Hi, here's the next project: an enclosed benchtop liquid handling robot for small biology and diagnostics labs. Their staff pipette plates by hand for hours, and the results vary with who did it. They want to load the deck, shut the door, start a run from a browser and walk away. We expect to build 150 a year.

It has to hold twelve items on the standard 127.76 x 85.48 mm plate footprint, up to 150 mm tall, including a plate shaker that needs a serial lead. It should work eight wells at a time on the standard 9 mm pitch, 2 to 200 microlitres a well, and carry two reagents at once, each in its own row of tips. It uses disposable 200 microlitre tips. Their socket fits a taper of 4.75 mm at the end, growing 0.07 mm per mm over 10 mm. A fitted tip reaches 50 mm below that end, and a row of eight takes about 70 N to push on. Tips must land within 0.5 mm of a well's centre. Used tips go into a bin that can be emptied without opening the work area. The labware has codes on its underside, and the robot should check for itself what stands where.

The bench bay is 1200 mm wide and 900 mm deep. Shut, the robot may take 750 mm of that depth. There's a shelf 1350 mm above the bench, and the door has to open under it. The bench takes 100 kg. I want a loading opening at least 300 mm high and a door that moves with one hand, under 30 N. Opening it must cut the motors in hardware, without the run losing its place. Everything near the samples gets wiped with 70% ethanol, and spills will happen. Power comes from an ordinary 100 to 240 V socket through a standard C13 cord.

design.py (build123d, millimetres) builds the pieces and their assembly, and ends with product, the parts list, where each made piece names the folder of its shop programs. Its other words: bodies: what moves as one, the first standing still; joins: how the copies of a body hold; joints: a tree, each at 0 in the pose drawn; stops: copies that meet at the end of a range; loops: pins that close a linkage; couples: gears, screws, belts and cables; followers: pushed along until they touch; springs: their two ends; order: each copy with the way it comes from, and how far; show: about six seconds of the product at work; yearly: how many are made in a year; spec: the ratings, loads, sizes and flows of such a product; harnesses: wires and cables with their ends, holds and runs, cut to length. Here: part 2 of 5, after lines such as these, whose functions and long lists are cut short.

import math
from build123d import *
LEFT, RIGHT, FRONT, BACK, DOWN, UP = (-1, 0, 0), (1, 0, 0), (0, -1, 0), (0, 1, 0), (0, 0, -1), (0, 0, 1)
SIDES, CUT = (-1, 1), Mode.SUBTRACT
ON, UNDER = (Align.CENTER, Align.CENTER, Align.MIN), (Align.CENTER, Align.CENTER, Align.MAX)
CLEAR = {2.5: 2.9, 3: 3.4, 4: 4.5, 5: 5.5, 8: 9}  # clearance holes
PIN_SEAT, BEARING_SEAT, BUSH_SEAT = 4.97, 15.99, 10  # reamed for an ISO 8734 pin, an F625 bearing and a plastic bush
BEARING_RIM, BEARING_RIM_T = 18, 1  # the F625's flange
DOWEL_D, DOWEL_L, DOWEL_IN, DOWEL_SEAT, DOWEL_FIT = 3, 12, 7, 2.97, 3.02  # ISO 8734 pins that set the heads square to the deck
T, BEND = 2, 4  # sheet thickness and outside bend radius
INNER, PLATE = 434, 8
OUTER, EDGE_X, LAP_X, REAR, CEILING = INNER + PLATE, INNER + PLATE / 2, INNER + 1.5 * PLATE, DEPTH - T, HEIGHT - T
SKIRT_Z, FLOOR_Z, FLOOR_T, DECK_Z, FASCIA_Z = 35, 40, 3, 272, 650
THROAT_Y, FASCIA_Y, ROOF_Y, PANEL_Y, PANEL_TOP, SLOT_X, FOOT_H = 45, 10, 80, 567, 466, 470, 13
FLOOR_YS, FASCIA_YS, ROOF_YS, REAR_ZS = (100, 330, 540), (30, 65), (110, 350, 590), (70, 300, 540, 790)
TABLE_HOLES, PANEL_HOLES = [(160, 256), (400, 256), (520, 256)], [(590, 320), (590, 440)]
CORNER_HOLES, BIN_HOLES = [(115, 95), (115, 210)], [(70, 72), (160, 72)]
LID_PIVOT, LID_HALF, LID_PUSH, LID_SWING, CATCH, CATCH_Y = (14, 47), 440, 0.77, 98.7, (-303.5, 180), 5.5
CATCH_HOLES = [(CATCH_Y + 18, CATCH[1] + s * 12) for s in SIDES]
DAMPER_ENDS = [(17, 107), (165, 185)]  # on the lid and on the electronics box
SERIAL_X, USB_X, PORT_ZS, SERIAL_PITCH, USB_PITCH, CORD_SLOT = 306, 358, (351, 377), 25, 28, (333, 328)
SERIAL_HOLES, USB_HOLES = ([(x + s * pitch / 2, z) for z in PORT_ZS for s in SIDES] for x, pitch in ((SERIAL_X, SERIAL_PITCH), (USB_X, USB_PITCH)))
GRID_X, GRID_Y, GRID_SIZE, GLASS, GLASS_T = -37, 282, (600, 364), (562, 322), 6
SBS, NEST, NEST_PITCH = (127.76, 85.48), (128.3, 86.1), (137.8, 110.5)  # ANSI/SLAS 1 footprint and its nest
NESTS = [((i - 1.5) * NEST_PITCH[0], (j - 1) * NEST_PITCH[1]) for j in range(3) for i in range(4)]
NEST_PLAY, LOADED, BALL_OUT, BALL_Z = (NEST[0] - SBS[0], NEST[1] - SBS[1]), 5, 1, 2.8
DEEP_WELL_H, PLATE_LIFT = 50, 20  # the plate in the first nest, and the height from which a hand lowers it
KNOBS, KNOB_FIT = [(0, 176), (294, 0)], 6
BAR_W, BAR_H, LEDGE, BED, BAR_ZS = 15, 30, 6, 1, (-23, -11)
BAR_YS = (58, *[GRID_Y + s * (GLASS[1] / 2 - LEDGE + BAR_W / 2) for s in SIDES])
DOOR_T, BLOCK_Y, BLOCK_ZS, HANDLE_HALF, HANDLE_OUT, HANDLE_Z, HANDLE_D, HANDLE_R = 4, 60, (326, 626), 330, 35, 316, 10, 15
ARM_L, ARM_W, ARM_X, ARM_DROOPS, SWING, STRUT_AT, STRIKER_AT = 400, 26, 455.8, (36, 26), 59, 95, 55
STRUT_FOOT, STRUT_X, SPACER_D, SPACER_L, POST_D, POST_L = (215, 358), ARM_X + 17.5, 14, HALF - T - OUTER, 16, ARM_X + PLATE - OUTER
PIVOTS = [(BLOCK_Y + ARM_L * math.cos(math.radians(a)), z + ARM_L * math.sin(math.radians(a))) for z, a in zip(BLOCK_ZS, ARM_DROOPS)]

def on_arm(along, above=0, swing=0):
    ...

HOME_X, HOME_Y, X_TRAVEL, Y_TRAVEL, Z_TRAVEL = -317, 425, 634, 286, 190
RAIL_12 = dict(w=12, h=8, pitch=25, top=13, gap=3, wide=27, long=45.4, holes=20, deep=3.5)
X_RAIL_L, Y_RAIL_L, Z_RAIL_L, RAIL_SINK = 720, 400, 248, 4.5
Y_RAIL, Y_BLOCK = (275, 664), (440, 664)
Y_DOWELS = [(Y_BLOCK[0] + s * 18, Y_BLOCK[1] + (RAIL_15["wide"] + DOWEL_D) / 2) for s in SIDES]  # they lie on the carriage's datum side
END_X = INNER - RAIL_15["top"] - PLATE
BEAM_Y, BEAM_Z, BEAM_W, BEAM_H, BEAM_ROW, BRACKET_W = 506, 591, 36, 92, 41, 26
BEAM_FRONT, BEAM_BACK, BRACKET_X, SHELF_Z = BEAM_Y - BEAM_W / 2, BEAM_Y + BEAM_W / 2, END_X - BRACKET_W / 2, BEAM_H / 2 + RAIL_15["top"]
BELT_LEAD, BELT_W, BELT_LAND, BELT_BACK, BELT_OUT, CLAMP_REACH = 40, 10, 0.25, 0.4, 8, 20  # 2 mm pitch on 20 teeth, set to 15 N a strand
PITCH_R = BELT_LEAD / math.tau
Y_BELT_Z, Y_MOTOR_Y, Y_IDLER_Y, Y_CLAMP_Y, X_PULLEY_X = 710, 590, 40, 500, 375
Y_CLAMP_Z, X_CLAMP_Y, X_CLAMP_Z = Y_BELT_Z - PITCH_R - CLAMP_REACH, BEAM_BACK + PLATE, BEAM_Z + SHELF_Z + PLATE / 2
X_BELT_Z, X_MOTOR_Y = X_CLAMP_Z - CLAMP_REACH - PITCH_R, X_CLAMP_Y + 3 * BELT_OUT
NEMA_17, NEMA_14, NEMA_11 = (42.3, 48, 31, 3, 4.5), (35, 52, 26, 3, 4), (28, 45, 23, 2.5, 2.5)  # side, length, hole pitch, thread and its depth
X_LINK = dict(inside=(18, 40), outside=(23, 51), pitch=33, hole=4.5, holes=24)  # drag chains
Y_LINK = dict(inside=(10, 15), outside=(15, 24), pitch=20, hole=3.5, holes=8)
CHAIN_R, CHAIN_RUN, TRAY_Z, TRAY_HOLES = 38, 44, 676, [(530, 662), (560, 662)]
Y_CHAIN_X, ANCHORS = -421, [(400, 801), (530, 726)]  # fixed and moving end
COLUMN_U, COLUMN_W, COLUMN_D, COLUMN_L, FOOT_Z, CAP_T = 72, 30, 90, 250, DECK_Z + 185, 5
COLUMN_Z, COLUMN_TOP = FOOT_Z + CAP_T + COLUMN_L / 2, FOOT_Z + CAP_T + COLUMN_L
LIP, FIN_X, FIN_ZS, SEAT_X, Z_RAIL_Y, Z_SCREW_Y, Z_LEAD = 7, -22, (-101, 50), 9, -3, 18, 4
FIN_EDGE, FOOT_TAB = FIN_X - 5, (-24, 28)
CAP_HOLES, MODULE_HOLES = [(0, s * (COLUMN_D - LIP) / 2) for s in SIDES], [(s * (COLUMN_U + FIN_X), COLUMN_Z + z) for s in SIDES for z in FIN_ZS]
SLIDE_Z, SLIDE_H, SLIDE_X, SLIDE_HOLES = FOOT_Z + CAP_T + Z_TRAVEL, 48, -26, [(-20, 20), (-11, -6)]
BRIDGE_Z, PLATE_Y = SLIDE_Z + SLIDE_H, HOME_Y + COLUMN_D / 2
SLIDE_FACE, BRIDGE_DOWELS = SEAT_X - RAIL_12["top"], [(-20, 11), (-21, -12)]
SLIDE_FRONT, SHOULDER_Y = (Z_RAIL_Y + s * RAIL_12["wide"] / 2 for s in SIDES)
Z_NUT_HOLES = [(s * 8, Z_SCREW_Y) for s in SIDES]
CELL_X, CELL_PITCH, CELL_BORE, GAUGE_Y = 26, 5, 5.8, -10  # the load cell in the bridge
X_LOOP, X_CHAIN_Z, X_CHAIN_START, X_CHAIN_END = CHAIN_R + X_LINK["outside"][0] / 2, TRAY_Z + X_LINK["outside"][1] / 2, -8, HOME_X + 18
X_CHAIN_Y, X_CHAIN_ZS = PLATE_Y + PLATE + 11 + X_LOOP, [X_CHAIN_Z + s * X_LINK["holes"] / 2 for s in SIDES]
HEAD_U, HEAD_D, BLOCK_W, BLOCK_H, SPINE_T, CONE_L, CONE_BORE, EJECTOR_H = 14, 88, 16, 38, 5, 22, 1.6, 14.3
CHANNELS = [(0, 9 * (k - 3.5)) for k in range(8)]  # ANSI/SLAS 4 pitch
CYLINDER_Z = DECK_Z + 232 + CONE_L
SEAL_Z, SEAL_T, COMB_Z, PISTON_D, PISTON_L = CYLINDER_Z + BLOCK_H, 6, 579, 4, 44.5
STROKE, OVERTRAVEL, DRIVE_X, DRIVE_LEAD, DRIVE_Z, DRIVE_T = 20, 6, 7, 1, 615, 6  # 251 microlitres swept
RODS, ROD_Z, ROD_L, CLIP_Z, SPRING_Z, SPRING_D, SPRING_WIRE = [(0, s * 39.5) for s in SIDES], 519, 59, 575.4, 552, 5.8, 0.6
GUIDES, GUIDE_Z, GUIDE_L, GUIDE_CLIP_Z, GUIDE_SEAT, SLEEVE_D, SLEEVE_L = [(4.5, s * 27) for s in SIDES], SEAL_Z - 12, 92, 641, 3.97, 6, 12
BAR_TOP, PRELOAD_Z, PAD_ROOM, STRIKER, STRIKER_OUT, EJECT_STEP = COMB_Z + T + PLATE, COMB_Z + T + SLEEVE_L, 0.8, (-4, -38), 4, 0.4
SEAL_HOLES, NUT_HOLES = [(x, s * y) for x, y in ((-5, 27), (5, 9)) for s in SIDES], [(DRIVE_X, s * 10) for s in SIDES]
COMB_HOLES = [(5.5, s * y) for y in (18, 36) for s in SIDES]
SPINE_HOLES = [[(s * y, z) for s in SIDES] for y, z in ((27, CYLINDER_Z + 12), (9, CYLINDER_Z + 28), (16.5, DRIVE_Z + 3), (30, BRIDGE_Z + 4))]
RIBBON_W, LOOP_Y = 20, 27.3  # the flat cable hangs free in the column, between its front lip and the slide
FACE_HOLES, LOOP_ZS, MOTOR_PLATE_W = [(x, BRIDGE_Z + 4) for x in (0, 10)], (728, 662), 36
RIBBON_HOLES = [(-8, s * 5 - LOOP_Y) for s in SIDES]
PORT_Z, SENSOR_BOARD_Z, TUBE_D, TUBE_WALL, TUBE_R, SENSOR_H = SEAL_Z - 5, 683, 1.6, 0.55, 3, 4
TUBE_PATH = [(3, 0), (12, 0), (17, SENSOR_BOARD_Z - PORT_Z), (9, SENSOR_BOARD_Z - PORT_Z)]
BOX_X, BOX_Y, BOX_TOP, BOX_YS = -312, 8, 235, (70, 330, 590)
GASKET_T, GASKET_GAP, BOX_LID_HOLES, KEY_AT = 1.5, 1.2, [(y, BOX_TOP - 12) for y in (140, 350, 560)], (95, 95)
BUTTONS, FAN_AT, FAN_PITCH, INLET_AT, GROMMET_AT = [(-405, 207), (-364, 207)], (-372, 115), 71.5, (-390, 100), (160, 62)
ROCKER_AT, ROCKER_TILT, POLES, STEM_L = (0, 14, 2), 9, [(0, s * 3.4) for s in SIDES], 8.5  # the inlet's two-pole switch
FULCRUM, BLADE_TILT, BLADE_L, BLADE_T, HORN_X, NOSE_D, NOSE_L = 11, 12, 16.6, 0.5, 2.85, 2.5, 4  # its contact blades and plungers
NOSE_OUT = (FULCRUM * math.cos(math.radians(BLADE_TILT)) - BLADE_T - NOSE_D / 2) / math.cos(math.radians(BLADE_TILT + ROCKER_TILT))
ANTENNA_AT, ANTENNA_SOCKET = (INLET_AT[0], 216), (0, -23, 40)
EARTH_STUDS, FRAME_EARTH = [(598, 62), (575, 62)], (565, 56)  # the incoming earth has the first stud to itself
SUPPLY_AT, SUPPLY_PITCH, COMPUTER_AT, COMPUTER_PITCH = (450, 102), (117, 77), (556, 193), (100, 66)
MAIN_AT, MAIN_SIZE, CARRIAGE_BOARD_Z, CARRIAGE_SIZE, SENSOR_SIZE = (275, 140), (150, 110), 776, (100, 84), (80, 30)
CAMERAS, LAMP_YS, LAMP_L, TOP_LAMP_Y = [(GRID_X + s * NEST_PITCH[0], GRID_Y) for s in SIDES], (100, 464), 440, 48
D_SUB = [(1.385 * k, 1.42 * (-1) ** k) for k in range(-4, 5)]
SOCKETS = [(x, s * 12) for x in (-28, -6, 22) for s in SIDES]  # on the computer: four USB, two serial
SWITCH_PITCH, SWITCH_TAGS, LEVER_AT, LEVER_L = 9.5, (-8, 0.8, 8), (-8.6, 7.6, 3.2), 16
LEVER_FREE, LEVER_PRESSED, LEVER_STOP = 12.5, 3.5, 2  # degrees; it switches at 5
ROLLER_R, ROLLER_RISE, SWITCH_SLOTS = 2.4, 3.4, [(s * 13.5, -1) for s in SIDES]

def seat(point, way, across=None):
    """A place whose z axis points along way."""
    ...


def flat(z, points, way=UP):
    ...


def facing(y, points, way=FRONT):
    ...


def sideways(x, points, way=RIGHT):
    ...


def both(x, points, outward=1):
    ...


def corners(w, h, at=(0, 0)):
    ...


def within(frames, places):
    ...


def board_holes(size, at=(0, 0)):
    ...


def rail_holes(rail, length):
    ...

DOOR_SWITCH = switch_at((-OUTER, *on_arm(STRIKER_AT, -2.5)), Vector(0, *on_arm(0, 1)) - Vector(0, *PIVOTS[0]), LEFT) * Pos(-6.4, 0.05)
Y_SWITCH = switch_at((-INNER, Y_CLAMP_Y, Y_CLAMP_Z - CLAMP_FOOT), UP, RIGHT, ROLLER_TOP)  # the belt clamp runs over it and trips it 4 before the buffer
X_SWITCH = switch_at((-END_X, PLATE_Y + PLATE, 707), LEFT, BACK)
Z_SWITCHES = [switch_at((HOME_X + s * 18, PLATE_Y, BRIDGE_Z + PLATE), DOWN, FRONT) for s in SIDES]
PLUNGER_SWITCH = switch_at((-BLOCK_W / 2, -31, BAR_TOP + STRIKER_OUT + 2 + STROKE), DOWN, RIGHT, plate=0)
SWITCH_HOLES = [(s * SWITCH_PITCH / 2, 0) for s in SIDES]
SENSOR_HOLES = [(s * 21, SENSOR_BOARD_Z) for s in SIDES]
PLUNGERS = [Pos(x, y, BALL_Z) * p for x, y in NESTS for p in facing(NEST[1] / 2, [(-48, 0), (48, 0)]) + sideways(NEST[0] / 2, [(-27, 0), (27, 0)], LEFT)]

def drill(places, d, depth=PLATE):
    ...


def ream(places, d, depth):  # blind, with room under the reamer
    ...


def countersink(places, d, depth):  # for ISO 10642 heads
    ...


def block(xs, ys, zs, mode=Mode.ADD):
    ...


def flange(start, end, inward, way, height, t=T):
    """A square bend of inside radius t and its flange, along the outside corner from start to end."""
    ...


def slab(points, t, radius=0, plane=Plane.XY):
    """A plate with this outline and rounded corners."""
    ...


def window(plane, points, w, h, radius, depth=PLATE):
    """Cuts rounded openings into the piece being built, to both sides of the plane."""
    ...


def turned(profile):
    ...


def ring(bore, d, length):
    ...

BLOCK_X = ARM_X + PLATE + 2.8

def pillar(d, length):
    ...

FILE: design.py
def make_right_foot_plate():
    w, d = COLUMN_W / 2, COLUMN_D / 2
    with BuildPart() as p:
        with BuildSketch() as s:
            Polygon((-w, -d), (w, -d), (w, d), (FOOT_TAB[0], d), FOOT_TAB, (-w, FOOT_TAB[1]), align=None)
            fillet(s.vertices().sort_by_distance((-w, FOOT_TAB[1], 0))[0], 3)
        extrude(amount=CAP_T)
        drill(flat(CAP_T, [(0, Z_SCREW_Y)]), BEARING_SEAT)
        drill(flat(CAP_T, [(0, Z_SCREW_Y)]), BEARING_RIM + 0.5, BEARING_RIM_T)  # the bearing hangs on its flange
        countersink(flat(0, CAP_HOLES, DOWN), 3, CAP_T)
    return p.part


def make_left_foot_plate():
    return mirror(make_right_foot_plate(), Plane.YZ)


def make_motor_plate():  # it serves either side
    with BuildPart() as p:
        Box(MOTOR_PLATE_W, COLUMN_D, CAP_T, align=ON)
        drill(flat(CAP_T, [(0, Z_SCREW_Y)]), 22.1)
        drill(flat(CAP_T, CAP_HOLES), CLEAR[3])
        drill(flat(CAP_T, [(s * x, y) for s in SIDES for x, y in RIBBON_HOLES]), 3)
        countersink(flat(0, corners(NEMA_14[2], NEMA_14[2], (0, Z_SCREW_Y)), DOWN), 3, CAP_T)
    return p.part


def make_ribbon_bracket():
    x, w = -MOTOR_PLATE_W / 2, RIBBON_W / 2 + 1
    with BuildPart() as p:
        block((x + BEND, -3.5), (-w, w), (0, T))
        add(flange((x, -w, 0), (x, w, 0), RIGHT, UP, 18))
        window(Plane.YZ.offset(x), [(s * (w + 1), LOOP_ZS[0] - COLUMN_TOP - CAP_T) for s in SIDES], 4, 4, 0.5, T)
        drill(flat(T, [(u, y + LOOP_Y) for u, y in RIBBON_HOLES]), CLEAR[3])
    return p.part


def make_right_slide():  # its shoulder lies on the runner's datum side
    with BuildPart() as p:
        block((SLIDE_X, SLIDE_FACE), (SLIDE_FRONT, SHOULDER_Y), (0, SLIDE_H))
        block((SLIDE_X, 10.5), (SHOULDER_Y, 28), (0, SLIDE_H))
        drill(flat(SLIDE_H, [(0, Z_SCREW_Y)]), 10.5, SLIDE_H)
        drill(flat(SLIDE_H, Z_NUT_HOLES), 3, 10)
        drill(flat(SLIDE_H, SLIDE_HOLES), 4, 12)
        drill(sideways(SLIDE_X, corners(RAIL_12["holes"], RAIL_12["holes"], (Z_RAIL_Y, SLIDE_H / 2)), LEFT), CLEAR[3], SLIDE_FACE - SLIDE_X)
        ream(flat(SLIDE_H, BRIDGE_DOWELS), DOWEL_SEAT, DOWEL_IN)
    return p.part


def make_left_slide():
    return mirror(make_right_slide(), Plane.YZ)


def make_bridge():  # two cross bores make its neck a load cell, which gives 0.34 mV/V at the 80 N that seat the tips
    shift, d, x, neck, front = COLUMN_U - HEAD_U, HEAD_D / 2, -BLOCK_W / 2, 13.5, -17
    with BuildPart() as p:
        with BuildSketch() as s:
            Polygon((x, -d), (neck, -d), (neck, front), (54, front), (54, -6), (44, 4), (44, 26), (neck, 26), (neck, d), (x, d), align=None)
            fillet([s.vertices().sort_by_distance((*v, 0))[0] for v in ((neck, front), (44, 4), (neck, 26))], 7)
        extrude(amount=PLATE / 2, both=True)
        drill(flat(PLATE / 2, [(u + shift, y) for u, y in SLIDE_HOLES]), CLEAR[4])
        drill(flat(PLATE / 2, [(u + shift, y) for u, y in BRIDGE_DOWELS]), DOWEL_FIT)
        drill(facing(-d, [(CELL_X + s * CELL_PITCH / 2, 0) for s in SIDES]), CELL_BORE, HEAD_D)
        drill(sideways(x, [(y, 0) for y, z in SPINE_HOLES[3]], LEFT), 3, 10)
        drill(facing(-d, [(u, 0) for u, z in FACE_HOLES]), 3)
    return p.part


def make_spine():
    d, low, top = HEAD_D / 2, CYLINDER_Z + 1, BRIDGE_Z + PLATE
    with BuildPart() as p:
        add(slab([(-d, low), (d, low), (d, top), (-d, top)], SPINE_T, 2))
        countersink(flat(0, sum(SPINE_HOLES, []), DOWN), 3, SPINE_T)
        drill(flat(SPINE_T, SENSOR_HOLES), 3)
        drill(flat(SPINE_T, [tuple(h.position)[1:] for h in within([PLUNGER_SWITCH], flat(0, SWITCH_HOLES))]), 2)
    return p.part


def make_face_plate():
    with BuildPart() as p:
        add(slab([(-11, 539), (8, 539), (25.5, 622), (25.5, BRIDGE_Z + 13), (-11, BRIDGE_Z + 13)], 3, 3))
        drill(flat(3, FACE_HOLES), CLEAR[3])
    return p.part


def make_head_cover():
    x = DRIVE_X + 15.5
    with BuildPart() as p:
        with BuildSketch(Plane.XZ):
            with BuildLine():
                FilletPolyline((x - 8, 570), (x, DRIVE_Z - 6), (x, 668), radius=1.5)
            trace(line_width=1)
        extrude(amount=HEAD_D / 2 - 0.5, both=True)
        drill(sideways(x + 1, SPINE_HOLES[2]), CLEAR[3])
        window(Plane.YZ.offset(x), [(a * LOOP_Y + b * RIBBON_W / 2, LOOP_ZS[1]) for a in SIDES for b in SIDES], 3, 5, 1)  # for a tie across the flat cable
    return p.part


def make_cylinder_block():
    with BuildPart() as p:
        Box(BLOCK_W, HEAD_D, BLOCK_H, align=ON)
        drill(flat(BLOCK_H, CHANNELS), 4.2, BLOCK_H)
        drill(flat(BLOCK_H, CHANNELS), 6.6, 1.65)  # squeezes a 3.9 x 1.5 O-ring by 13%, which then fills the depth and cannot shuttle
        drill(flat(0, CHANNELS, DOWN), 5, 8)
        drill(flat(0, CHANNELS, DOWN), 5.6, 1.5)  # squeezes a 3.9 x 1 O-ring by 20%
        chamfer(p.edges().filter_by(GeomType.CIRCLE).group_by(Axis.Z)[0], 0.25)
        ream(flat(BLOCK_H, GUIDES), GUIDE_SEAT, SEAL_Z - GUIDE_Z)
        drill(flat(BLOCK_H, RODS), 4.2, BLOCK_H)
        drill(flat(BLOCK_H, RODS), 6.5, SEAL_Z - SPRING_Z)
        drill(flat(BLOCK_H, SEAL_HOLES), 3, 9)
        drill(sideways(-BLOCK_W / 2, [(y, z - CYLINDER_Z) for y, z in SPINE_HOLES[0] + SPINE_HOLES[1]], LEFT), 3, 9)
        drill(sideways(BLOCK_W / 2, [(CHANNELS[-1][1], PORT_Z - CYLINDER_Z)]), 1.7)  # pressure tapping, on one channel only
    return p.part


def make_seal_plate():  # it keeps the O-rings in and guides the pistons
    with BuildPart() as p:
        Box(BLOCK_W, HEAD_D, SEAL_T, align=ON)
        drill(flat(SEAL_T, CHANNELS), 4.1)
        drill(flat(SEAL_T, RODS), 6.5)
        drill(flat(SEAL_T, GUIDES), 4.1)
        drill(flat(SEAL_T, SEAL_HOLES), CLEAR[3])
    return p.part


# Cone for 200 microlitre tips: 4.75 at its end, widening 0.07 a mm for 10; M5 at the top
CONE = [(0, 0), (2.2, 0), (2.39, 0.3), (2.53, 4.4), (1.7, 4.4), (1.7, 5.7), (2.575, 5.7), (2.725, 10), (2.725, 16), (3.5, 16), (3.5, CONE_L),
        (2, CONE_L), (2, CONE_L + 1.6), (2.5, CONE_L + 1.6), (2.5, CONE_L + 5.5), (2, CONE_L + 6), (0, CONE_L + 6)]
PISTON = [(0, 0), (1.7, 0), (PISTON_D / 2, 0.8), (PISTON_D / 2, PISTON_L - 5.2), (1.3, PISTON_L - 5.2), (1.3, PISTON_L - 3), (PISTON_D / 2, PISTON_L - 3),
          (PISTON_D / 2, PISTON_L - 0.3), (1.7, PISTON_L), (0, PISTON_L)]
SENSOR_CAP = pillar(7, 9.5)
CAP_BORES = [(1.7, 9.5), (3.3, 6), (4.8, 1.3)]  # for the tube, the sensor's port and a 3 x 1 O-ring


def rod(length, clip, r=2, step=()):
    return [(0, 0), (1.8, 0), (2, 0.2), *step, (r, clip - 0.05), (1.6, clip - 0.05), (1.6, clip + 0.6), (r, clip + 0.6), (r, length - 0.3), (1.7, length), (0, length)]


GUIDE_D, GUIDE_FOOT = 3.96, SEAL_Z + SEAL_T - GUIDE_Z  # above its pressed foot, a guide rod is ground to run in a 4 H7 bush
ROD, GUIDE = rod(ROD_L, CLIP_Z - ROD_Z), rod(GUIDE_L, GUIDE_CLIP_Z - GUIDE_Z, GUIDE_D / 2, [(2, GUIDE_FOOT), (GUIDE_D / 2, GUIDE_FOOT)])
CONE_FLATS, CONE_FLATS_TOP = 6, CONE_L - 2


def make_tip_cone():
    with BuildPart() as p:
        add(turned(CONE))
        with BuildSketch():
            Circle(4)
            RegularPolygon(CONE_FLATS / 2, 6, major_radius=False, mode=CUT)
        extrude(amount=CONE_FLATS_TOP, mode=CUT)
        Hole(CONE_BORE / 2)
    return p.part


def make_piston():
    return turned(PISTON)


def make_ejector_rod():
    with BuildPart() as p:
        add(turned(ROD))
        drill([seat((0, 0, 0), DOWN)], 2.5)
    return p.part


def make_ejector_spring():  # a coil 30 long when free, drawn as its envelope
    return ring(SPRING_D - 2 * SPRING_WIRE, SPRING_D, CLIP_Z - SPRING_Z)


def make_guide_rod():
    return turned(GUIDE)


def make_preload_spring():  # two press the piston bar on one flank of its screw with 10 to 19 N; a coil 70 long when free, drawn as its envelope
    return ring(SPRING_D - 2 * SPRING_WIRE, SPRING_D, GUIDE_CLIP_Z - PRELOAD_Z)


def make_ejector():  # its stepped end stands 0.7 to 1.9 above the seated tips and breaks them loose two at a time
    with BuildPart() as p:
        Box(BLOCK_W - 1, HEAD_D, EJECTOR_H, align=UNDER)
        chamfer(p.edges().filter_by(Axis.Y).group_by(Axis.Z)[0], 2)
        for k in (1, 2, 3):
            with Locations((0, 0, -EJECTOR_H)):
                Box(BLOCK_W, 18 * (4 - k), k * EJECT_STEP, align=ON, mode=CUT)
        drill(flat(0, CHANNELS), 6.1, EJECTOR_H)
        window(Plane.XY, [(0, 0)], 8, 71, 4, 7)
        drill(flat(0, RODS), 4.3, CYLINDER_Z - ROD_Z)
        drill(flat(0, RODS), CLEAR[2.5], EJECTOR_H)
        drill(flat(-EJECTOR_H, RODS, DOWN), 5.2, EJECTOR_H - 10)
    return p.part


def drive_plate(t):  # it runs clear of the face plate
    d = HEAD_D / 2 - 1
    with BuildPart() as p:
        with BuildSketch() as s:
            Polygon((-7, -d), (9, -d), (9, -d + 10), (12.5, -16), (12.5, 16), (9, d - 10), (9, d), (-7, d), align=None)
            fillet([v for v in s.vertices() if abs(v.Y) < d - 1], 10)
        extrude(amount=t)
    return p.part


def make_piston_bar():
    with BuildPart() as p:
        add(drive_plate(PLATE))
        drill(flat(0, CHANNELS, DOWN), 4.2, 3 + PAD_ROOM)  # a 2 x 1 O-ring in each pocket presses the piston's head on the comb
        drill(flat(PLATE, GUIDES), SLEEVE_D)
        drill(flat(PLATE, [(DRIVE_X, 0)]), 7.2)
        drill(flat(PLATE, NUT_HOLES + COMB_HOLES + [STRIKER]), 3)
    return p.part


def make_piston_comb():  # it enters the pistons' necks and draws their heads into the bar
    with BuildPart() as p:
        add(drive_plate(T))
        window(Plane.XY, [(-5, y) for x, y in CHANNELS], 13, 3, 2)
        drill(flat(T, [(DRIVE_X, 0)]), 6.5)
        drill(flat(T, GUIDES), CLEAR[4])
        drill(flat(T, COMB_HOLES), CLEAR[3])
    return p.part


def make_motor_shelf():
    with BuildPart() as p:
        Box(30, 40, DRIVE_T, align=ON)
        drill([Pos(0, 0, DRIVE_T)], 22.1)
        drill(flat(DRIVE_T, corners(NEMA_11[2], NEMA_11[2])), CLEAR[2.5])
        drill(both(15, [(y, z - DRIVE_Z) for y, z in SPINE_HOLES[2]]), 3, 10)
    return p.part


def make_pressure_tube():
    with BuildPart() as p:
        with BuildLine(Plane.XZ):
            FilletPolyline(*TUBE_PATH, radius=TUBE_R)
        with BuildSketch(Plane.YZ.offset(TUBE_PATH[0][0])):
            Circle(TUBE_D / 2)
            Circle(TUBE_D / 2 - TUBE_WALL, mode=CUT)
        sweep()
    return p.part


def make_sensor_cap():
    with BuildPart() as p:
        add(turned(SENSOR_CAP))
        for d, depth in CAP_BORES:
            drill([seat((0, 0, 0), DOWN)], d, depth)
    return p.part


def board(size, holes):
    with BuildPart() as p:
        Box(*size, 1.6, align=ON)
        drill(flat(1.6, holes), 3.2)
    return p.part


def make_main_board():
    return board(MAIN_SIZE, board_holes(MAIN_SIZE) + [(0, 0)])


def make_carriage_board():
    return board(CARRIAGE_SIZE, board_holes(CARRIAGE_SIZE))


def make_sensor_board():
    return board(SENSOR_SIZE, [(y, 0) for y, z in SENSOR_HOLES])


# ---- Bought parts

def hexagon(across, z, height, mode=Mode.ADD):
    with BuildSketch(Plane.XY.offset(z)) as s:
        RegularPolygon(across / 2, 6, major_radius=False)
    extrude(s.sketch, amount=height, mode=mode)


HEADS = {"ISO4762": {2: (3.8, 2, 1.5), 2.5: (4.5, 2.5, 2), 3: (5.5, 3, 2.5), 4: (7, 4, 3), 5: (8.5, 5, 4)},  # diameter, height, key
         "ISO7380": {3: (5.7, 1.65, 2), 4: (7.6, 2.2, 2.5), 5: (9.5, 2.75, 3)}, "ISO10642": {3: (6.72, 0, 2), 4: (8.96, 0, 2.5)}}


def make_screw(size):
    kind, thread = size.split(" M")
    d, length = map(float, thread.split("x"))
    head, k, key = HEADS[kind][d]
    r = head / 2
    top = {"ISO4762": [(d / 2, 0), (r, 0), (r, 0.9 * k), (0.9 * r, k)], "ISO7380": [(d / 2, 0), (r, 0), (r, 0.2 * k), (0.8 * r, 0.7 * k), (0.5 * r, k)],
           "ISO10642": [(d / 2, -0.62 * d), (r, 0)]}[kind]
    with BuildPart() as p:
        add(turned([(0, -length), (d / 2, -length), *top, (0, k)]))
        hexagon(key, k, -0.4 * d, CUT)
    return p.part


def make_shoulder_screw(d, length, m, thread, head, k):  # ISO 7379
    with BuildPart() as p:
        add(turned([(0, -thread), (m / 2, -thread), (m / 2, 0), (d / 2 - 0.02, 0), (d / 2 - 0.02, length), (head / 2, length), (head / 2, length + k), (0, length + k)]))
        hexagon(d / 2, length + k, -0.6 * k, CUT)
    return p.part


def make_nut(d, across, height):
    with BuildPart() as p:
        hexagon(across, 0, height)
        Hole(d / 2)
    return p.part


def make_lock_nut():
    with BuildPart() as p:
        add(make_nut(4, 7, 3.2))
        add(turned([(2, 3.2), (3.3, 3.2), (2.8, 5), (2, 5)]))
    return p.part


def make_standoff(across, height, d, stud, depth):
    with BuildPart() as p:
        hexagon(across, 0, height)
        Cylinder(d / 2, stud, align=UNDER)
        drill([Pos(0, 0, height)], d, depth)
    return p.part


def make_striker():  # ISO 4017 M3 x 10; it sets the point at which the plunger's switch trips
    with BuildPart() as p:
        hexagon(5.5, 0, 2)
        Cylinder(1.5, 10, align=UNDER)
    return p.part


def make_rivet_nut():  # as set, without its folded collar
    with BuildPart() as p:
        Cylinder(8, 1.5, align=ON)
        hexagon(11, 0, -13)
        Hole(4)
    return p.part


def flanged(bore, d, length, rim, t):
    """A clinch nut or bush: its shank goes down from z = 0, its rim stands above."""
    return turned([(bore / 2, -length), (d / 2, -length), (d / 2, 0), (rim / 2, 0), (rim / 2, t), (bore / 2, t)])


def make_e_clip():
    with BuildPart() as p:
        add(ring(3.2, 7.3, 0.6))
        block((0, 4), (-1.35, 1.35), (0, 1), CUT)
    return p.part


def make_foot():
    return turned([(0, -10), (4, -10), (4, 39.25), (3.25, 40), (0, 40)])


def make_foot_base():
    with BuildPart() as p:
        with Locations((0, 0, -FOOT_H)):
            Cylinder(20, 5, align=ON)
        fillet(p.edges().sort_by(Axis.Z)[-1], 2)
        chamfer(p.edges().sort_by(Axis.Z)[0], 0.6)
        add(turned([(0, -8), (14.4, -8), (8.12, -6), (0, -6)]))
        hexagon(14, 0, -6)
        drill([Pos()], 8, 10)
    return p.part


def make_grommet():
    with BuildPart() as p:
        with Locations((0, 0, 1), (0, 0, -T - 1)):
            Cylinder(8, 2)
        fillet(p.edges(), 0.8)
        Cylinder(6, T, align=UNDER)
        Hole(4)
        fillet(p.edges().filter_by(GeomType.CIRCLE).filter_by(lambda e: abs(e.radius - 4) < 0.01), 0.4)
    return p.part


def rail_bar(rail, length, play):
    w, h = rail["w"] / 2 + play, rail["h"]
    half = [(w, 0), (w, 0.45 * h), (w - 1, 0.58 * h), (w - 1, 0.68 * h), (w, 0.8 * h), (w, h + play)]
    return slab(half + [(-y, z) for y, z in half[::-1]], length, 0, Plane.YZ.offset(-length / 2))


def make_rail(rail, length):
    with BuildPart() as p:
        add(rail_bar(rail, length, 0))
        with Locations(*[(x, 0, rail["h"]) for x in rail_holes(rail, length)]):
            CounterBoreHole(1.75, 3, RAIL_SINK)
    return p.part


def make_runner(rail):
    with BuildPart() as p:
        with Locations((0, 0, rail["top"])):
            Box(rail["long"], rail["wide"], rail["top"] - rail["gap"], align=UNDER)
        add(rail_bar(rail, rail["long"], 0.03), mode=CUT)
        drill(flat(rail["top"], corners(rail["holes"], rail["holes"])), 3, rail["deep"])
    return p.part


def make_motor(nema, shaft):
    side, length, pitch, thread, deep = nema
    with BuildPart() as p:
        Box(side, side, length, align=UNDER)
        chamfer(p.edges().filter_by(Axis.Z), side / 14)
        Cylinder(11, 2, align=ON)
        drill([Pos(0, 0, 2)], shaft + 0.1, 22)
        drill(flat(0, corners(pitch, pitch)), thread, deep)
    return p.part


def motor_slice(top, tall):
    with BuildPart() as p:
        with Locations((0, 0, top)):
            Box(NEMA_17[0], NEMA_17[0], tall, align=UNDER)
        chamfer(p.edges().filter_by(Axis.Z), 4.5)
    return p.part


MOTOR_LEAD = (0, -NEMA_17[0] / 2, -42.6)


def make_belt_motor():  # its two end caps
    side, length, pitch, thread, deep = NEMA_17
    with BuildPart() as p:
        add([motor_slice(0, 8), motor_slice(9 - length, 9)])
        Cylinder(11, 2, align=ON)
        drill([Pos(0, 0, 2)], 5.2, 9)
        drill([Pos(0, 0, 2)], 9, 0.6)
        drill(flat(0, corners(pitch, pitch)), thread, deep)
        drill(flat(-length, corners(pitch, pitch), DOWN), (side - pitch) / 2, 1.2)
        with Locations(MOTOR_LEAD):
            Box(6.3, 4, 2.7, mode=CUT)
    return p.part


def make_belt_motor_shaft():
    with BuildPart() as p:
        add(turned([(0, -6.8), (2.5, -6.8), (2.5, 23.7), (2.2, 24), (0, 24)]))
        block((-3, 3), (2, 3), (4, 24), CUT)
    return p.part


def make_lead_screw():  # its journal is under the thread's root, so that the nut passes, and may slide in the steadying bearing
    journal = COLUMN_L + CAP_T
    return turned([(0, -19.9), (4, -19.9), (4, journal - 1), (2.48, journal - 1), (2.48, journal + CAP_T), (0, journal + CAP_T)])


def toothed(profile, z):
    with BuildPart() as p:
        add(turned(profile))
        with Locations((0, 0, z)), PolarLocations(PITCH_R - BELT_LAND, 20):
            Box(1.5, 1.1, 11.5, mode=CUT)
    return p.part


SET_SCREWS = sideways(7.5, [(0, 7)]) + facing(7, [(0, 7)], BACK)  # the second bears on the shaft's flat


def make_pulley():
    r = PITCH_R - BELT_LAND
    with BuildPart() as p:
        add(toothed([(2.5, 3.25), (8, 3.25), (8, 10.25), (r, 10.25), (r, 21.75), (8, 21.75), (8, 23), (2.5, 23)], 2 * BELT_OUT))
        drill(within(SET_SCREWS, [Pos(0, 0, 1)]), 3, 6.7)
    return p.part


def make_idler():
    r = PITCH_R - BELT_LAND
    return toothed([(2.5, 0.1), (4, 0.1), (4, 0.4), (9, 0.4), (9, 1.25), (r, 1.25), (r, 12.75), (9, 12.75), (9, 13.6), (4, 13.6), (4, 13.9), (2.5, 13.9)], 7)


def make_set_screw(d, length):
    with BuildPart() as p:
        Cylinder(d / 2, length, align=UNDER)
        hexagon(d / 2, 0, -2, CUT)
    return p.part


def make_belt(span):  # drawn without teeth, and closed where its ends meet in the clamp
    with BuildPart() as p:
        with BuildSketch():
            SlotCenterToCenter(span, 2 * (PITCH_R + BELT_BACK))
            SlotCenterToCenter(span, 2 * (PITCH_R - BELT_LAND), mode=CUT)
        extrude(amount=BELT_W / 2, both=True)
    return p.part


def make_chain(link, moving, seated):  # both brackets take two screws; one is drawn 1 clear and without them
    """An energy chain as it lies when parked: its bend turns about z, its fixed run lies at +y, and both runs end toward -x.
    The fixed bracket is screwed through its outer (1) or inner (-1) face."""
    (high, wide), pitch = link["inside"], link["pitch"]
    ends = ((1, CHAIN_RUN, seated), (-1, moving, -1))
    with BuildPart() as p:
        for (h, w), mode in ((link["outside"], Mode.ADD), (link["inside"], CUT)):
            with BuildSketch():
                Circle(CHAIN_R + h / 2)
                Circle(CHAIN_R - h / 2, mode=CUT)
                split(bisect_by=Plane.YZ)
                for s, run, face in ends:
                    with Locations((0, s * CHAIN_R)):
                        Rectangle(run + pitch / 2, h, align=(Align.MAX, Align.CENTER))
            extrude(amount=w / 2, both=True, mode=mode)
        with Locations(*[(-x - pitch / 2, -CHAIN_R) for x in range(0, moving - pitch - pitch // 2, pitch)], *[Rot(0, 0, a) * Pos(0, -CHAIN_R) for a in (22, 67, 113, 158)]):
            Box(0.57 * pitch, 1.5 * high + 2, wide, mode=CUT)
        with Locations(*[(-x, -CHAIN_R, s * link["outside"][1] / 2) for x in range(0, moving, pitch) for s in SIDES]):  # the links' pins
            Cylinder(high / 4, 1.6, mode=CUT)
        for s, run, face in ends:
            y = s * CHAIN_R
            block((-run - pitch / 2, pitch / 2 - run), (y, y - face * high), (-wide / 2, wide / 2), CUT)
            drill(facing(y, [(-run, k * link["holes"] / 2) for k in SIDES], (0, -face, 0)), link["hole"], high)
    return p.part


def make_strut(d, length, bore=0):
    """Half of a gas spring or damper, with its eye at the origin."""
    with BuildPart() as p:
        Cylinder(6, 6, rotation=(0, 90, 0))
        Box(6, 9, 16, align=ON)
        with Locations((0, 0, length)):
            Cylinder(d / 2, length - 16, align=UNDER)
        drill(sideways(3, [(0, 0)]), 6.1)
        if bore:
            drill([Pos(0, 0, length)], bore, 124)
    return p.part


def make_tie_mount():  # the cable runs along x
    with BuildPart() as p:
        Box(12.5, 12.5, 1, align=ON)
        Box(8, 5, 4, align=ON)
        block((-2, 2), (-3, 3), (1, 2.7), CUT)
    return p.part


def make_switch():
    with BuildPart() as p:
        block((-9.9, 9.9), (-2.9, 7.3), (0, 6.4))
        chamfer(p.edges().filter_by(Axis.Z), 0.4)
        drill(flat(6.4, SWITCH_HOLES), 2.35)
        block((-3.95, -1.05), (4.5, 7.3), (2.15, 4.25), CUT)
        with Locations(LEVER_AT):
            Cylinder(0.65, 3.8, mode=CUT)
        with BuildSketch(Plane.XY.offset(5.2)), Locations((0, 2.2)):
            Rectangle(19.8, 10.2)
            Rectangle(19.4, 9.8, mode=CUT)
        extrude(amount=0.15, mode=CUT)
    return p.part


def make_switch_lever():
    with BuildPart() as p:
        with Locations(Pos(LEVER_AT) * Rot(0, 0, LEVER_FREE)):
            Cylinder(0.6, 3.6)
            Box(LEVER_L, 0.3, 3.6, align=(Align.MIN, Align.CENTER, Align.CENTER))
        with Locations(seat((-2.5, 6.3, 3.2), BACK)):
            Cylinder(1, 2.55, align=ON)
    return p.part


def make_roller_lever():
    with BuildPart() as p:
        add(make_switch_lever())
        with Locations(Pos(LEVER_AT) * Rot(0, 0, LEVER_FREE) * Pos(LEVER_L, ROLLER_RISE)):
            Cylinder(ROLLER_R, 3)
            Box(2, ROLLER_RISE, 3.6, align=(Align.CENTER, Align.MAX, Align.CENTER))
    return p.part


def make_switch_tags():
    with BuildPart() as p:
        for x in SWITCH_TAGS:
            block((x - 0.25, x + 0.25), (-9.3, -2.9), (1.6, 4.8))
        drill(sideways(10, [(-7.1, 3.2)]), 1.6, 20)
    return p.part


def make_push_latch():  # a push of 1.8 on the lid lets its plunger spring out; its slots set the lid flush
    (x, z), y = CATCH, CATCH_Y
    with BuildPart() as p:
        block((x - 6.5, x + 6.5), (y, y + 54), (z - 6.5, z + 6.5))
        block((x - 6.5, x - 4), (y + 6, y + 30), (z - 17, z + 17))
        drill(facing(y, [CATCH]), 6.7, 27.3)
        window(Plane.YZ.offset(x), CATCH_HOLES, 7, 4, 2)
    return p.part


BUTTON_TAGS = [(-5.5, 0), (0, 0), (0, -5.5), (0, 5.5), (5.5, 0)]  # make, common, the lamp's two, break


def make_button():
    with BuildPart() as p:
        add(turned([(0, -30), (10, -30), (10, -16), (11, -16), (11, 0), (12.5, 0), (12.5, 1), (11, 2.2), (8.6, 2.2), (8.6, -6), (0, -6)]))
        with Locations(*[(x, y, -30) for x, y in BUTTON_TAGS]):
            Box(0.5, 2.8, 7, align=UNDER)
    return p.part


def make_key_barrel():
    with BuildPart() as p:
        add(turned(pillar(17, 8.2)))
        block((-0.8, 0.8), (-4, 4), (1, 9), CUT)
    return p.part


def make_fan():
    with BuildPart() as p:
        with BuildSketch():
            RectangleRounded(80, 80, 4)
            Circle(38, mode=CUT)
        extrude(amount=25)
        with BuildSketch(Plane.XY.offset(4)):  # open corners between the flanges
            Rectangle(80, 80)
            Circle(39.5, mode=CUT)
        extrude(amount=17, mode=CUT)
        Cylinder(16, 3, align=ON)
        Box(78, 4, 3, align=ON)
        Box(4, 78, 3, align=ON)
        Cylinder(4, 18, align=ON)
        drill(flat(25, corners(FAN_PITCH, FAN_PITCH)), 4.3, 25)
    return p.part


def make_fan_rotor():
    with BuildPart() as p:
        with Locations(*[Rot(0, 0, 360 * k / 7) * Pos(25, 0, 13) * Rot(40, 0, 0) for k in range(7)]):
            Box(22, 18, 1)
        add(turned([(4.05, 3.5), (16, 3.5), (16, 23), (0, 23), (0, 18.1), (4.05, 18.1)]))
    return p.part


def make_supply():  # drawn without its terminal cover
    with BuildPart() as p:
        Box(159, 97, 30, align=ON)
        block((62.5, 80), (-49, 49), (18, 30), CUT)
        window(Plane.XY.offset(30), [(10 * k - 10, 0) for k in range(-6, 7)], 4, 70, 2, 1)
        drill(flat(0, corners(*SUPPLY_PITCH), DOWN), 3, 3)  # its maker lets a screw enter 2 at most
    return p.part

def make_computer():  # its USB and serial sockets look through the wall that it is screwed to
    with BuildPart() as p:
        Box(114, 80, 32, align=ON)
        block((43, 57), (-6, 6), (13, 23), CUT)
        block((-57, -51), (12, 28), (12, 20), CUT)
        window(Plane.XY, SOCKETS[:4], 12.5, 5, 0.5, 12)
        window(Plane.XY, SOCKETS[4:], 17, 8.4, 2, 6)
        with Locations(*SOCKETS[4:]), Locations(*D_SUB):
            Cylinder(0.5, 6, align=ON)
        drill(flat(0, corners(*COMPUTER_PITCH), DOWN), 3, 5)
        with Locations(ANTENNA_SOCKET):  # SMA
            Cylinder(3.17, 8, align=UNDER)
    return p.part


def make_inlet():  # IEC 60320 C14; the short links from its pins through the fuse to the switch are not drawn
    rest = -BLADE_L / 2 * math.sin(math.radians(BLADE_TILT))
    half = [(1, -3), (6.5, -3), (6.5, rest), (8.5, rest), (8.5, FULCRUM)]
    with BuildPart() as p:
        Box(31, 51.5, 3, align=ON)
        with BuildSketch():
            RectangleRounded(27.1, 47.1, 2)
        extrude(amount=-24)
        add(slab([(-12.3, -21.8), (12.3, -21.8), (12.3, -10.2), (7.3, -5.2), (-7.3, -5.2), (-12.3, -10.2)], 17, 0, Plane.XY.offset(-13.5)), mode=CUT)
        with Locations((-7, -15.5, -14), (7, -15.5, -14), (0, -11.5, -14)):
            Box(2, 4, 15.5, align=ON)
        with Locations((-4, 17.5, -24), (4, 17.5, -24), (0, -11.5, -24)):
            Box(0.8, 4.8, 8, align=UNDER)
        block((-9.6, 9.6), (7.5, 20.5), (-2.25, 3), CUT)  # the rocker stops on the wall between the poles
        with Locations(ROCKER_AT):
            Cylinder(0.65, 15.2, rotation=(90, 0, 0), mode=CUT)
            with Locations((0, 0, -FULCRUM)), Locations(*POLES):  # in each pole a knife edge stands between the fixed contact and a rest
                add(slab([(0, 0), *half, *[(-x, z) for x, z in half[::-1]]], 4.8, 0, Plane.XZ.offset(-2.4)), mode=CUT)
        block((-12, 12), (-3.7, 4.3), (2.5, 3), CUT)
        for s in SIDES:
            add(slab([(s * 13, -2.1), (s * 14.3, -2.1), (s * 13, -9)], 8, 0, Plane.XZ.offset(-4)))
    return p.part


def make_rocker():  # on two pivot pins; a hollow stem over each pole guides a spring and a plunger
    with BuildPart() as p:
        add(slab([(-8.2, -3), (8.2, -3), (8.8, 3.2), (0, 1.8), (-8.8, 3.2)], 12.8, 0, Plane.XZ.offset(-6.4)))
        Cylinder(0.6, 15, rotation=(90, 0, 0))
        with Locations(*POLES):
            Cylinder(2.2, STEM_L, align=UNDER)
            Cylinder(NOSE_D / 2 + 0.05, STEM_L, align=UNDER, mode=CUT)
    return p.part


def make_rocker_plunger():  # it climbs the blade, tips it over the knife edge and runs down the other side: the click
    with BuildPart() as p:
        Cylinder(NOSE_D / 2, NOSE_L, align=ON)
        Sphere(NOSE_D / 2)
    return p.part


def make_rocker_spring():  # a coil of 0.3 wire, drawn as its envelope
    return ring(1.8, 2.4, NOSE_OUT - NOSE_L)


def make_contact_blade():  # a see-saw on the knife edge; should it hang, the stem takes it along by its horn
    with BuildPart() as p:
        Box(BLADE_L, 4.4, BLADE_T, align=ON)
        block((-HORN_X - BLADE_T, -HORN_X), (-1, 1), (0, 4))
    return p.part


def make_usb_port():
    with BuildPart() as p:
        Box(USB_PITCH + 8, 13, 30, align=UNDER)
        with BuildSketch():
            RectangleRounded(14.5, 7.2, 1.3)
        extrude(amount=3)
        window(Plane.XY, [(0, 0)], 12.5, 5.2, 0.5, 6)
        drill(flat(0, [(s * USB_PITCH / 2, 0) for s in SIDES]), 3, 5)
    return p.part


UNC_4, UNC_4_PITCH = 2.84, 25.4 / 40


def make_serial_port():  # IEC 60807-3 shell E, female
    w, h, lean = 8.05, 3.95, 3.95 * math.tan(math.radians(10))
    with BuildPart() as p:
        Box(SERIAL_PITCH + 8, 13, 16, align=UNDER)
        add(slab([(lean - w, -h), (w - lean, -h), (w + lean, h), (-w - lean, h)], 6, 2.6))
        drill(flat(6, D_SUB), 1.1, 6)
        drill(flat(0, [(s * SERIAL_PITCH / 2, 0) for s in SIDES]), UNC_4, 6)
    return p.part


def make_camera():
    with BuildPart() as p:
        Box(40, 40, 18, align=ON)
        add(turned([(0, 18), (8, 18), (8, 32), (6, 32), (6, 31), (0, 31)]))
        drill(flat(0, [(s * 15, 0) for s in SIDES], DOWN), 3, 6)
    return p.part


def make_lamp():
    with BuildPart() as p:
        Box(LAMP_L, 18, 10, align=ON)
        fillet(p.edges().filter_by(Axis.X).group_by(Axis.Z)[-1], 5)
        drill(flat(0, [(s * 200, 0) for s in SIDES], DOWN), 3, 7)
    return p.part


def make_knob():
    with BuildPart() as p:
        add(slab([(-19, 0), (0, -9), (19, 0), (0, 9)], 8, 3.5, Plane.XY.offset(3)))
        Cylinder(6, 3, align=ON)
        Cylinder((KNOB_FIT - 0.03) / 2, PLATE - 1, align=UNDER)
        Cylinder(2.5, 13, align=UNDER)
    return p.part


def make_spring_plunger():  # its rolled lip keeps the ball; the spring behind the ball is not drawn
    return turned([(0, -5), (2.02, -5), (2.02, 0), (1.42, 0), (1.52, -0.3), (1.52, -3), (0, -3)])


def labware(height, well=0, depth=0, body=(123, 81)):
    with BuildPart() as p:
        with BuildSketch():
            RectangleRounded(*SBS, 3.2)
        extrude(amount=6.1)
        with BuildSketch():
            RectangleRounded(*body, 3)
        extrude(amount=height)
        if well:
            drill(flat(height, [(9 * (i - 5.5), y) for i in range(12) for x, y in CHANNELS]), well, depth)
    return p.part


def make_deep_well_plate():
    with BuildPart() as p:
        add(labware(DEEP_WELL_H, 8, DEEP_WELL_H - 3, (114, 78)))
        fillet(p.edges().group_by(Axis.Z)[0], 0.5)  # the moulded edge that meets the nest's balls
    return p.part


def make_tip_box():
    with BuildPart() as p:
        add(labware(84, body=(112, 78)))
        window(Plane.XY.offset(84), [(0, 0)], 109, 75, 2, 82)
    return p.part


def make_tip_tray(height):
    with BuildPart() as p:
        with BuildSketch():
            RectangleRounded(118, 82, 3)
            with GridLocations(9, 9, 12, 8):
                Circle(2.9, mode=CUT)
        extrude(amount=height)
    return p.part


DEVICE, DEVICE_LEG, DEVICE_UNDER, DEVICE_H, PLATFORM_T = (136, 96), (12, 18), 42, 79, 5


def make_plate_device():  # on four legs beside its white foot, open underneath
    with BuildPart() as p:
        with BuildSketch(Plane.XY.offset(PLATE + 0.5)):
            RectangleRounded(*DEVICE, 3)
        extrude(amount=DEVICE_H - PLATE - 0.5)
        Box(DEVICE[0] - 2 * DEVICE_LEG[0], DEVICE[1], DEVICE_UNDER, align=ON, mode=CUT)
        Box(DEVICE[0], DEVICE[1] - 2 * DEVICE_LEG[1], DEVICE_UNDER, align=ON, mode=CUT)
        with BuildSketch(Plane.XY.offset(DEVICE_H - 12)):
            Rectangle(*DEVICE)
            RectangleRounded(DEVICE[0] - 10, DEVICE[1] - 10, 3, mode=CUT)
        extrude(amount=3, mode=CUT)
        window(Plane.XY.offset(DEVICE_H), [(0, 0)], 100.2, 60.2, 0.1, 2)
    return p.part


def make_device_platform():  # it drops into the device's top
    with BuildPart() as p:
        with BuildSketch():
            RectangleRounded(DEVICE[0] - 2, DEVICE[1] - 2, 3)
        extrude(amount=PLATFORM_T + 6)
        Box(100, 60, 2, align=UNDER)
        with Locations((0, 0, PLATFORM_T)):
            for size in (NEST, (94, DEVICE[1]), (DEVICE[0], 60)):
                Box(*size, 6, align=ON, mode=CUT)
    return p.part


# ---- Places, left before right

HEADS_AT = [Pos(HOME_X + s * HEAD_U, HOME_Y) * Rot(0, 0, 90 - 90 * s) for s in SIDES]
COLUMNS_AT = [Pos(HOME_X + s * COLUMN_U, HOME_Y) for s in SIDES]
GRID = Pos(GRID_X, GRID_Y, DECK_Z)
WARE = [GRID * Pos(x - NEST_PLAY[0] / 2, y - NEST_PLAY[1] / 2) for x, y in NESTS[:LOADED]]
BALLS_OUT = [NEST_PLAY[k % 4 < 2] if k < 4 * LOADED else BALL_OUT for k in range(len(PLUNGERS))]
Y_RAILS = [seat((s * INNER, *Y_RAIL), (-s, 0, 0), BACK) for s in SIDES]
X_RAILS = [seat((0, BEAM_Y, BEAM_Z + s * BEAM_H / 2), (0, 0, s), RIGHT) for s in SIDES]
Z_RAILS = [c * seat((s * SEAT_X, Z_RAIL_Y, COLUMN_Z), (-s, 0, 0), UP) for s, c in zip(SIDES, COLUMNS_AT)]
Y_RUN, Z_RUN = Y_BLOCK[0] - Y_RAIL[0], SLIDE_Z + SLIDE_H / 2 - COLUMN_Z
BELT_MOTORS = [seat((s * OUTER, Y_MOTOR_Y, Y_BELT_Z), (-s, 0, 0), way) for s, way in zip(SIDES, (DOWN, FRONT))] + [seat((-X_PULLEY_X, X_MOTOR_Y, X_BELT_Z), FRONT, UP)]
IDLERS = both(INNER - 0.8, [(Y_IDLER_Y, Y_BELT_Z)], -1) + facing(BEAM_BACK + PLATE + 0.8, [(X_PULLEY_X, X_BELT_Z)], BACK)
TENSIONER = seat((X_PULLEY_X, BEAM_BACK, X_BELT_Z), BACK, RIGHT)
CLAMPS = [seat((s * (END_X + PLATE), Y_CLAMP_Y, Y_CLAMP_Z), (s, 0, 0), (0, s, 0)) for s in SIDES] + [seat((HOME_X, X_CLAMP_Y, X_CLAMP_Z), BACK, RIGHT)]
Z_MOTORS = within(COLUMNS_AT, [seat((0, Z_SCREW_Y, COLUMN_TOP + CAP_T), DOWN, RIGHT)])
DRIVES = within(HEADS_AT, [seat((DRIVE_X, 0, DRIVE_Z + DRIVE_T), DOWN, RIGHT)])
SWITCHES = [DOOR_SWITCH, Y_SWITCH, X_SWITCH, *Z_SWITCHES, *within(HEADS_AT, [PLUNGER_SWITCH])]
LEVER_ANGLES = [LEVER_PRESSED] * 5 + [LEVER_FREE] * 2
LEVERS = [p * Pos(LEVER_AT) * Rot(0, 0, a - LEVER_FREE) * Pos(LEVER_AT).inverse() for p, a in zip(SWITCHES, LEVER_ANGLES)]
X_CHAIN = Pos(X_CHAIN_START + CHAIN_RUN, X_CHAIN_Y, X_CHAIN_Z)  # at full travel its bend stops short of the right end plate
X_ANCHOR = seat((X_CHAIN_END - 14, PLATE_Y + PLATE, TRAY_Z + X_LINK["outside"][1] + 1), DOWN, BACK)
Y_CHAIN = seat((Y_CHAIN_X, ANCHORS[0][0] - CHAIN_RUN, ANCHORS[1][1] + Y_LINK["outside"][0] / 2 + CHAIN_R), LEFT, FRONT)  # drawn rigid, on its moving end
Y_CHAIN_HOLES = [flat(z, [(Y_CHAIN_X + s * Y_LINK["holes"] / 2, y) for s in SIDES]) for y, z in ANCHORS]
BLOCKS = [seat((s * BLOCK_X, BLOCK_Y, z), (s, 0, 0), (0, 0, s)) for s in SIDES for z in BLOCK_ZS]
STRUT_ENDS = [on_arm(STRUT_AT), STRUT_FOOT]
STRUT_RANGE, DAMPER_RANGE = ([length - math.dist(*ends) for length in (165, 265)] for ends in (STRUT_ENDS, DAMPER_ENDS))
STRUT_WAY, DAMPER_WAY = ((Vector(0, *b) - Vector(0, *a)).normalized() for a, b in (STRUT_ENDS, DAMPER_ENDS))
LID_BRACKET_X = BOX_X + T + POST_L
DAMPER_X, DAMPER_PINS = LID_BRACKET_X + 9.5, sideways(LID_BRACKET_X + 1, DAMPER_ENDS)
LID_PINS, ARM_PINS, STRUT_PINS = both(LID_HALF + 0.8, [LID_PIVOT]), both(OUTER + 3, PIVOTS), both(ARM_X + PLATE + 1, STRUT_ENDS)
MAIN_BOARD = seat((BOX_X - 6, *MAIN_AT), LEFT, FRONT)
CARRIAGE_BOARD = seat((HOME_X, PLATE_Y - 5, CARRIAGE_BOARD_Z), FRONT, RIGHT)
SENSOR_BOARDS = within(HEADS_AT, [seat((5 - BLOCK_W / 2, 0, SENSOR_BOARD_Z), RIGHT, BACK)])
INLET = seat((INLET_AT[0], REAR, INLET_AT[1]), BACK, LEFT)
ROCKER = INLET * Pos(ROCKER_AT) * Rot(0, -ROCKER_TILT, 0)  # switched off
NOSES = [ROCKER * Pos(*pole, -NOSE_OUT) for pole in POLES]
BLADES = [INLET * Pos(ROCKER_AT) * Pos(*pole, -FULCRUM) * Rot(0, BLADE_TILT, 0) for pole in POLES]
ANTENNA = facing(REAR, [ANTENNA_AT], BACK)[0]
SENSOR_AT = (CHANNELS[-1][1], 0)
GAUGES = [seat((HOME_X + s * (HEAD_U + CELL_X), HOME_Y + s * GAUGE_Y, BRIDGE_Z), DOWN, (s, 0, 0)) for s in SIDES]
KEY_PLACE = seat((BOX_X + T, *KEY_AT), RIGHT, BACK)
SUPPLY, COMPUTER, FAN_PLACE = seat((BOX_X, *SUPPLY_AT), LEFT, BACK), seat((BOX_X, *COMPUTER_AT), LEFT, BACK), seat((FAN_AT[0], BOX_Y + T + 25, FAN_AT[1]), FRONT, RIGHT)
BUTTON_PLACES = [seat((x, BOX_Y, z), FRONT, RIGHT) for x, z in BUTTONS]
PORTS = [seat((x, PANEL_Y + T, z), FRONT, RIGHT) for x in (USB_X, SERIAL_X) for z in PORT_ZS]
LAMPS = [Pos(GRID_X, y, FLOOR_Z) for y in LAMP_YS] + [seat((0, TOP_LAMP_Y, CEILING), DOWN, RIGHT)]


def beside(x):
    """Where a plate lies that stands from x outward, left and right."""
    return [Plane.YZ.offset(d).location for d in (-x - PLATE, x)]


def in_heads(z, points=((0, 0),), way=UP):
    return within(HEADS_AT, flat(z, points, way))


def in_columns(z, points=((0, 0),), way=UP):
    return [c * p for s, c in zip(SIDES, COLUMNS_AT) for p in flat(z, [(s * x, y) for x, y in points], way)]


DOWELS = within(both(END_X + PLATE, Y_DOWELS) + in_columns(BRIDGE_Z, BRIDGE_DOWELS), [Pos(0, 0, -DOWEL_IN)])


def on_rails(places, rail, length):
    return within(places, flat(rail["h"] - RAIL_SINK, [(x, 0) for x in rail_holes(rail, length)]))


def on_runners(places, rail, run, grip):
    return within(places, flat(rail["top"] + grip, corners(rail["holes"], rail["holes"], (run, 0))))


def on_motors(places, nema, grip):
    return within(places, flat(grip, corners(nema[2], nema[2])))


# What is screwed: the screw, and where each head bears. Pivots, set screws and all screws on the gantry and its drives get medium threadlocker.
FIXINGS = {
    "floor": ("ISO7380 M4x12", flat(FLOOR_Z - FLOOR_T, [(s * EDGE_X, y) for s in SIDES for y in FLOOR_YS], DOWN)),
    "optics": ("ISO7380 M3x8", flat(FLOOR_Z - FLOOR_T, [(x + s * 15, y) for x, y in CAMERAS for s in SIDES] + [(GRID_X + s * 200, y) for y in LAMP_YS for s in SIDES], DOWN)),
    "box": ("ISO7380 M4x8", flat(FLOOR_Z + T, [(BOX_X + 15, y) for y in BOX_YS])),
    "fan": ("ISO7380 M4x12", facing(BOX_Y, corners(FAN_PITCH, FAN_PITCH, FAN_AT))),
    "supply": ("ISO7380 M3x4", sideways(BOX_X + T, corners(*SUPPLY_PITCH, SUPPLY_AT))),
    "computer": ("ISO7380 M3x6", sideways(BOX_X + T, corners(*COMPUTER_PITCH, COMPUTER_AT))),
    "latch": ("ISO7380 M3x8", sideways(BOX_X + T + 3, CATCH_HOLES)),
    "earth": ("ISO7380 M4x8", sideways(1.3 - INNER, [FRAME_EARTH])),
    "box lid": ("ISO4762 M4x16", sideways(-OUTER, BOX_LID_HOLES, LEFT)),
    "damper post": ("ISO7380 M5x12", sideways(BOX_X, DAMPER_ENDS[1:], LEFT)),
    "main board": ("ISO7380 M3x6", within([MAIN_BOARD], flat(1.6, board_holes(MAIN_SIZE) + [(0, 0)]))),
    "bars": ("ISO4762 M5x20", both(OUTER, [(y, DECK_Z - T + z) for y in BAR_YS for z in BAR_ZS])),
    "table": ("ISO7380 M4x12", both(OUTER, TABLE_HOLES)),
    "panel": ("ISO7380 M4x10", both(INNER - T, PANEL_HOLES, -1)),
    "ports": ("ISO7380 M3x6", facing(PANEL_Y, USB_HOLES)),
    "bin shelf": ("ISO7380 M4x10", sideways(INNER - T, BIN_HOLES, LEFT)),
    "corners": ("ISO7380 M4x10", both(OUTER + T, CORNER_HOLES)),
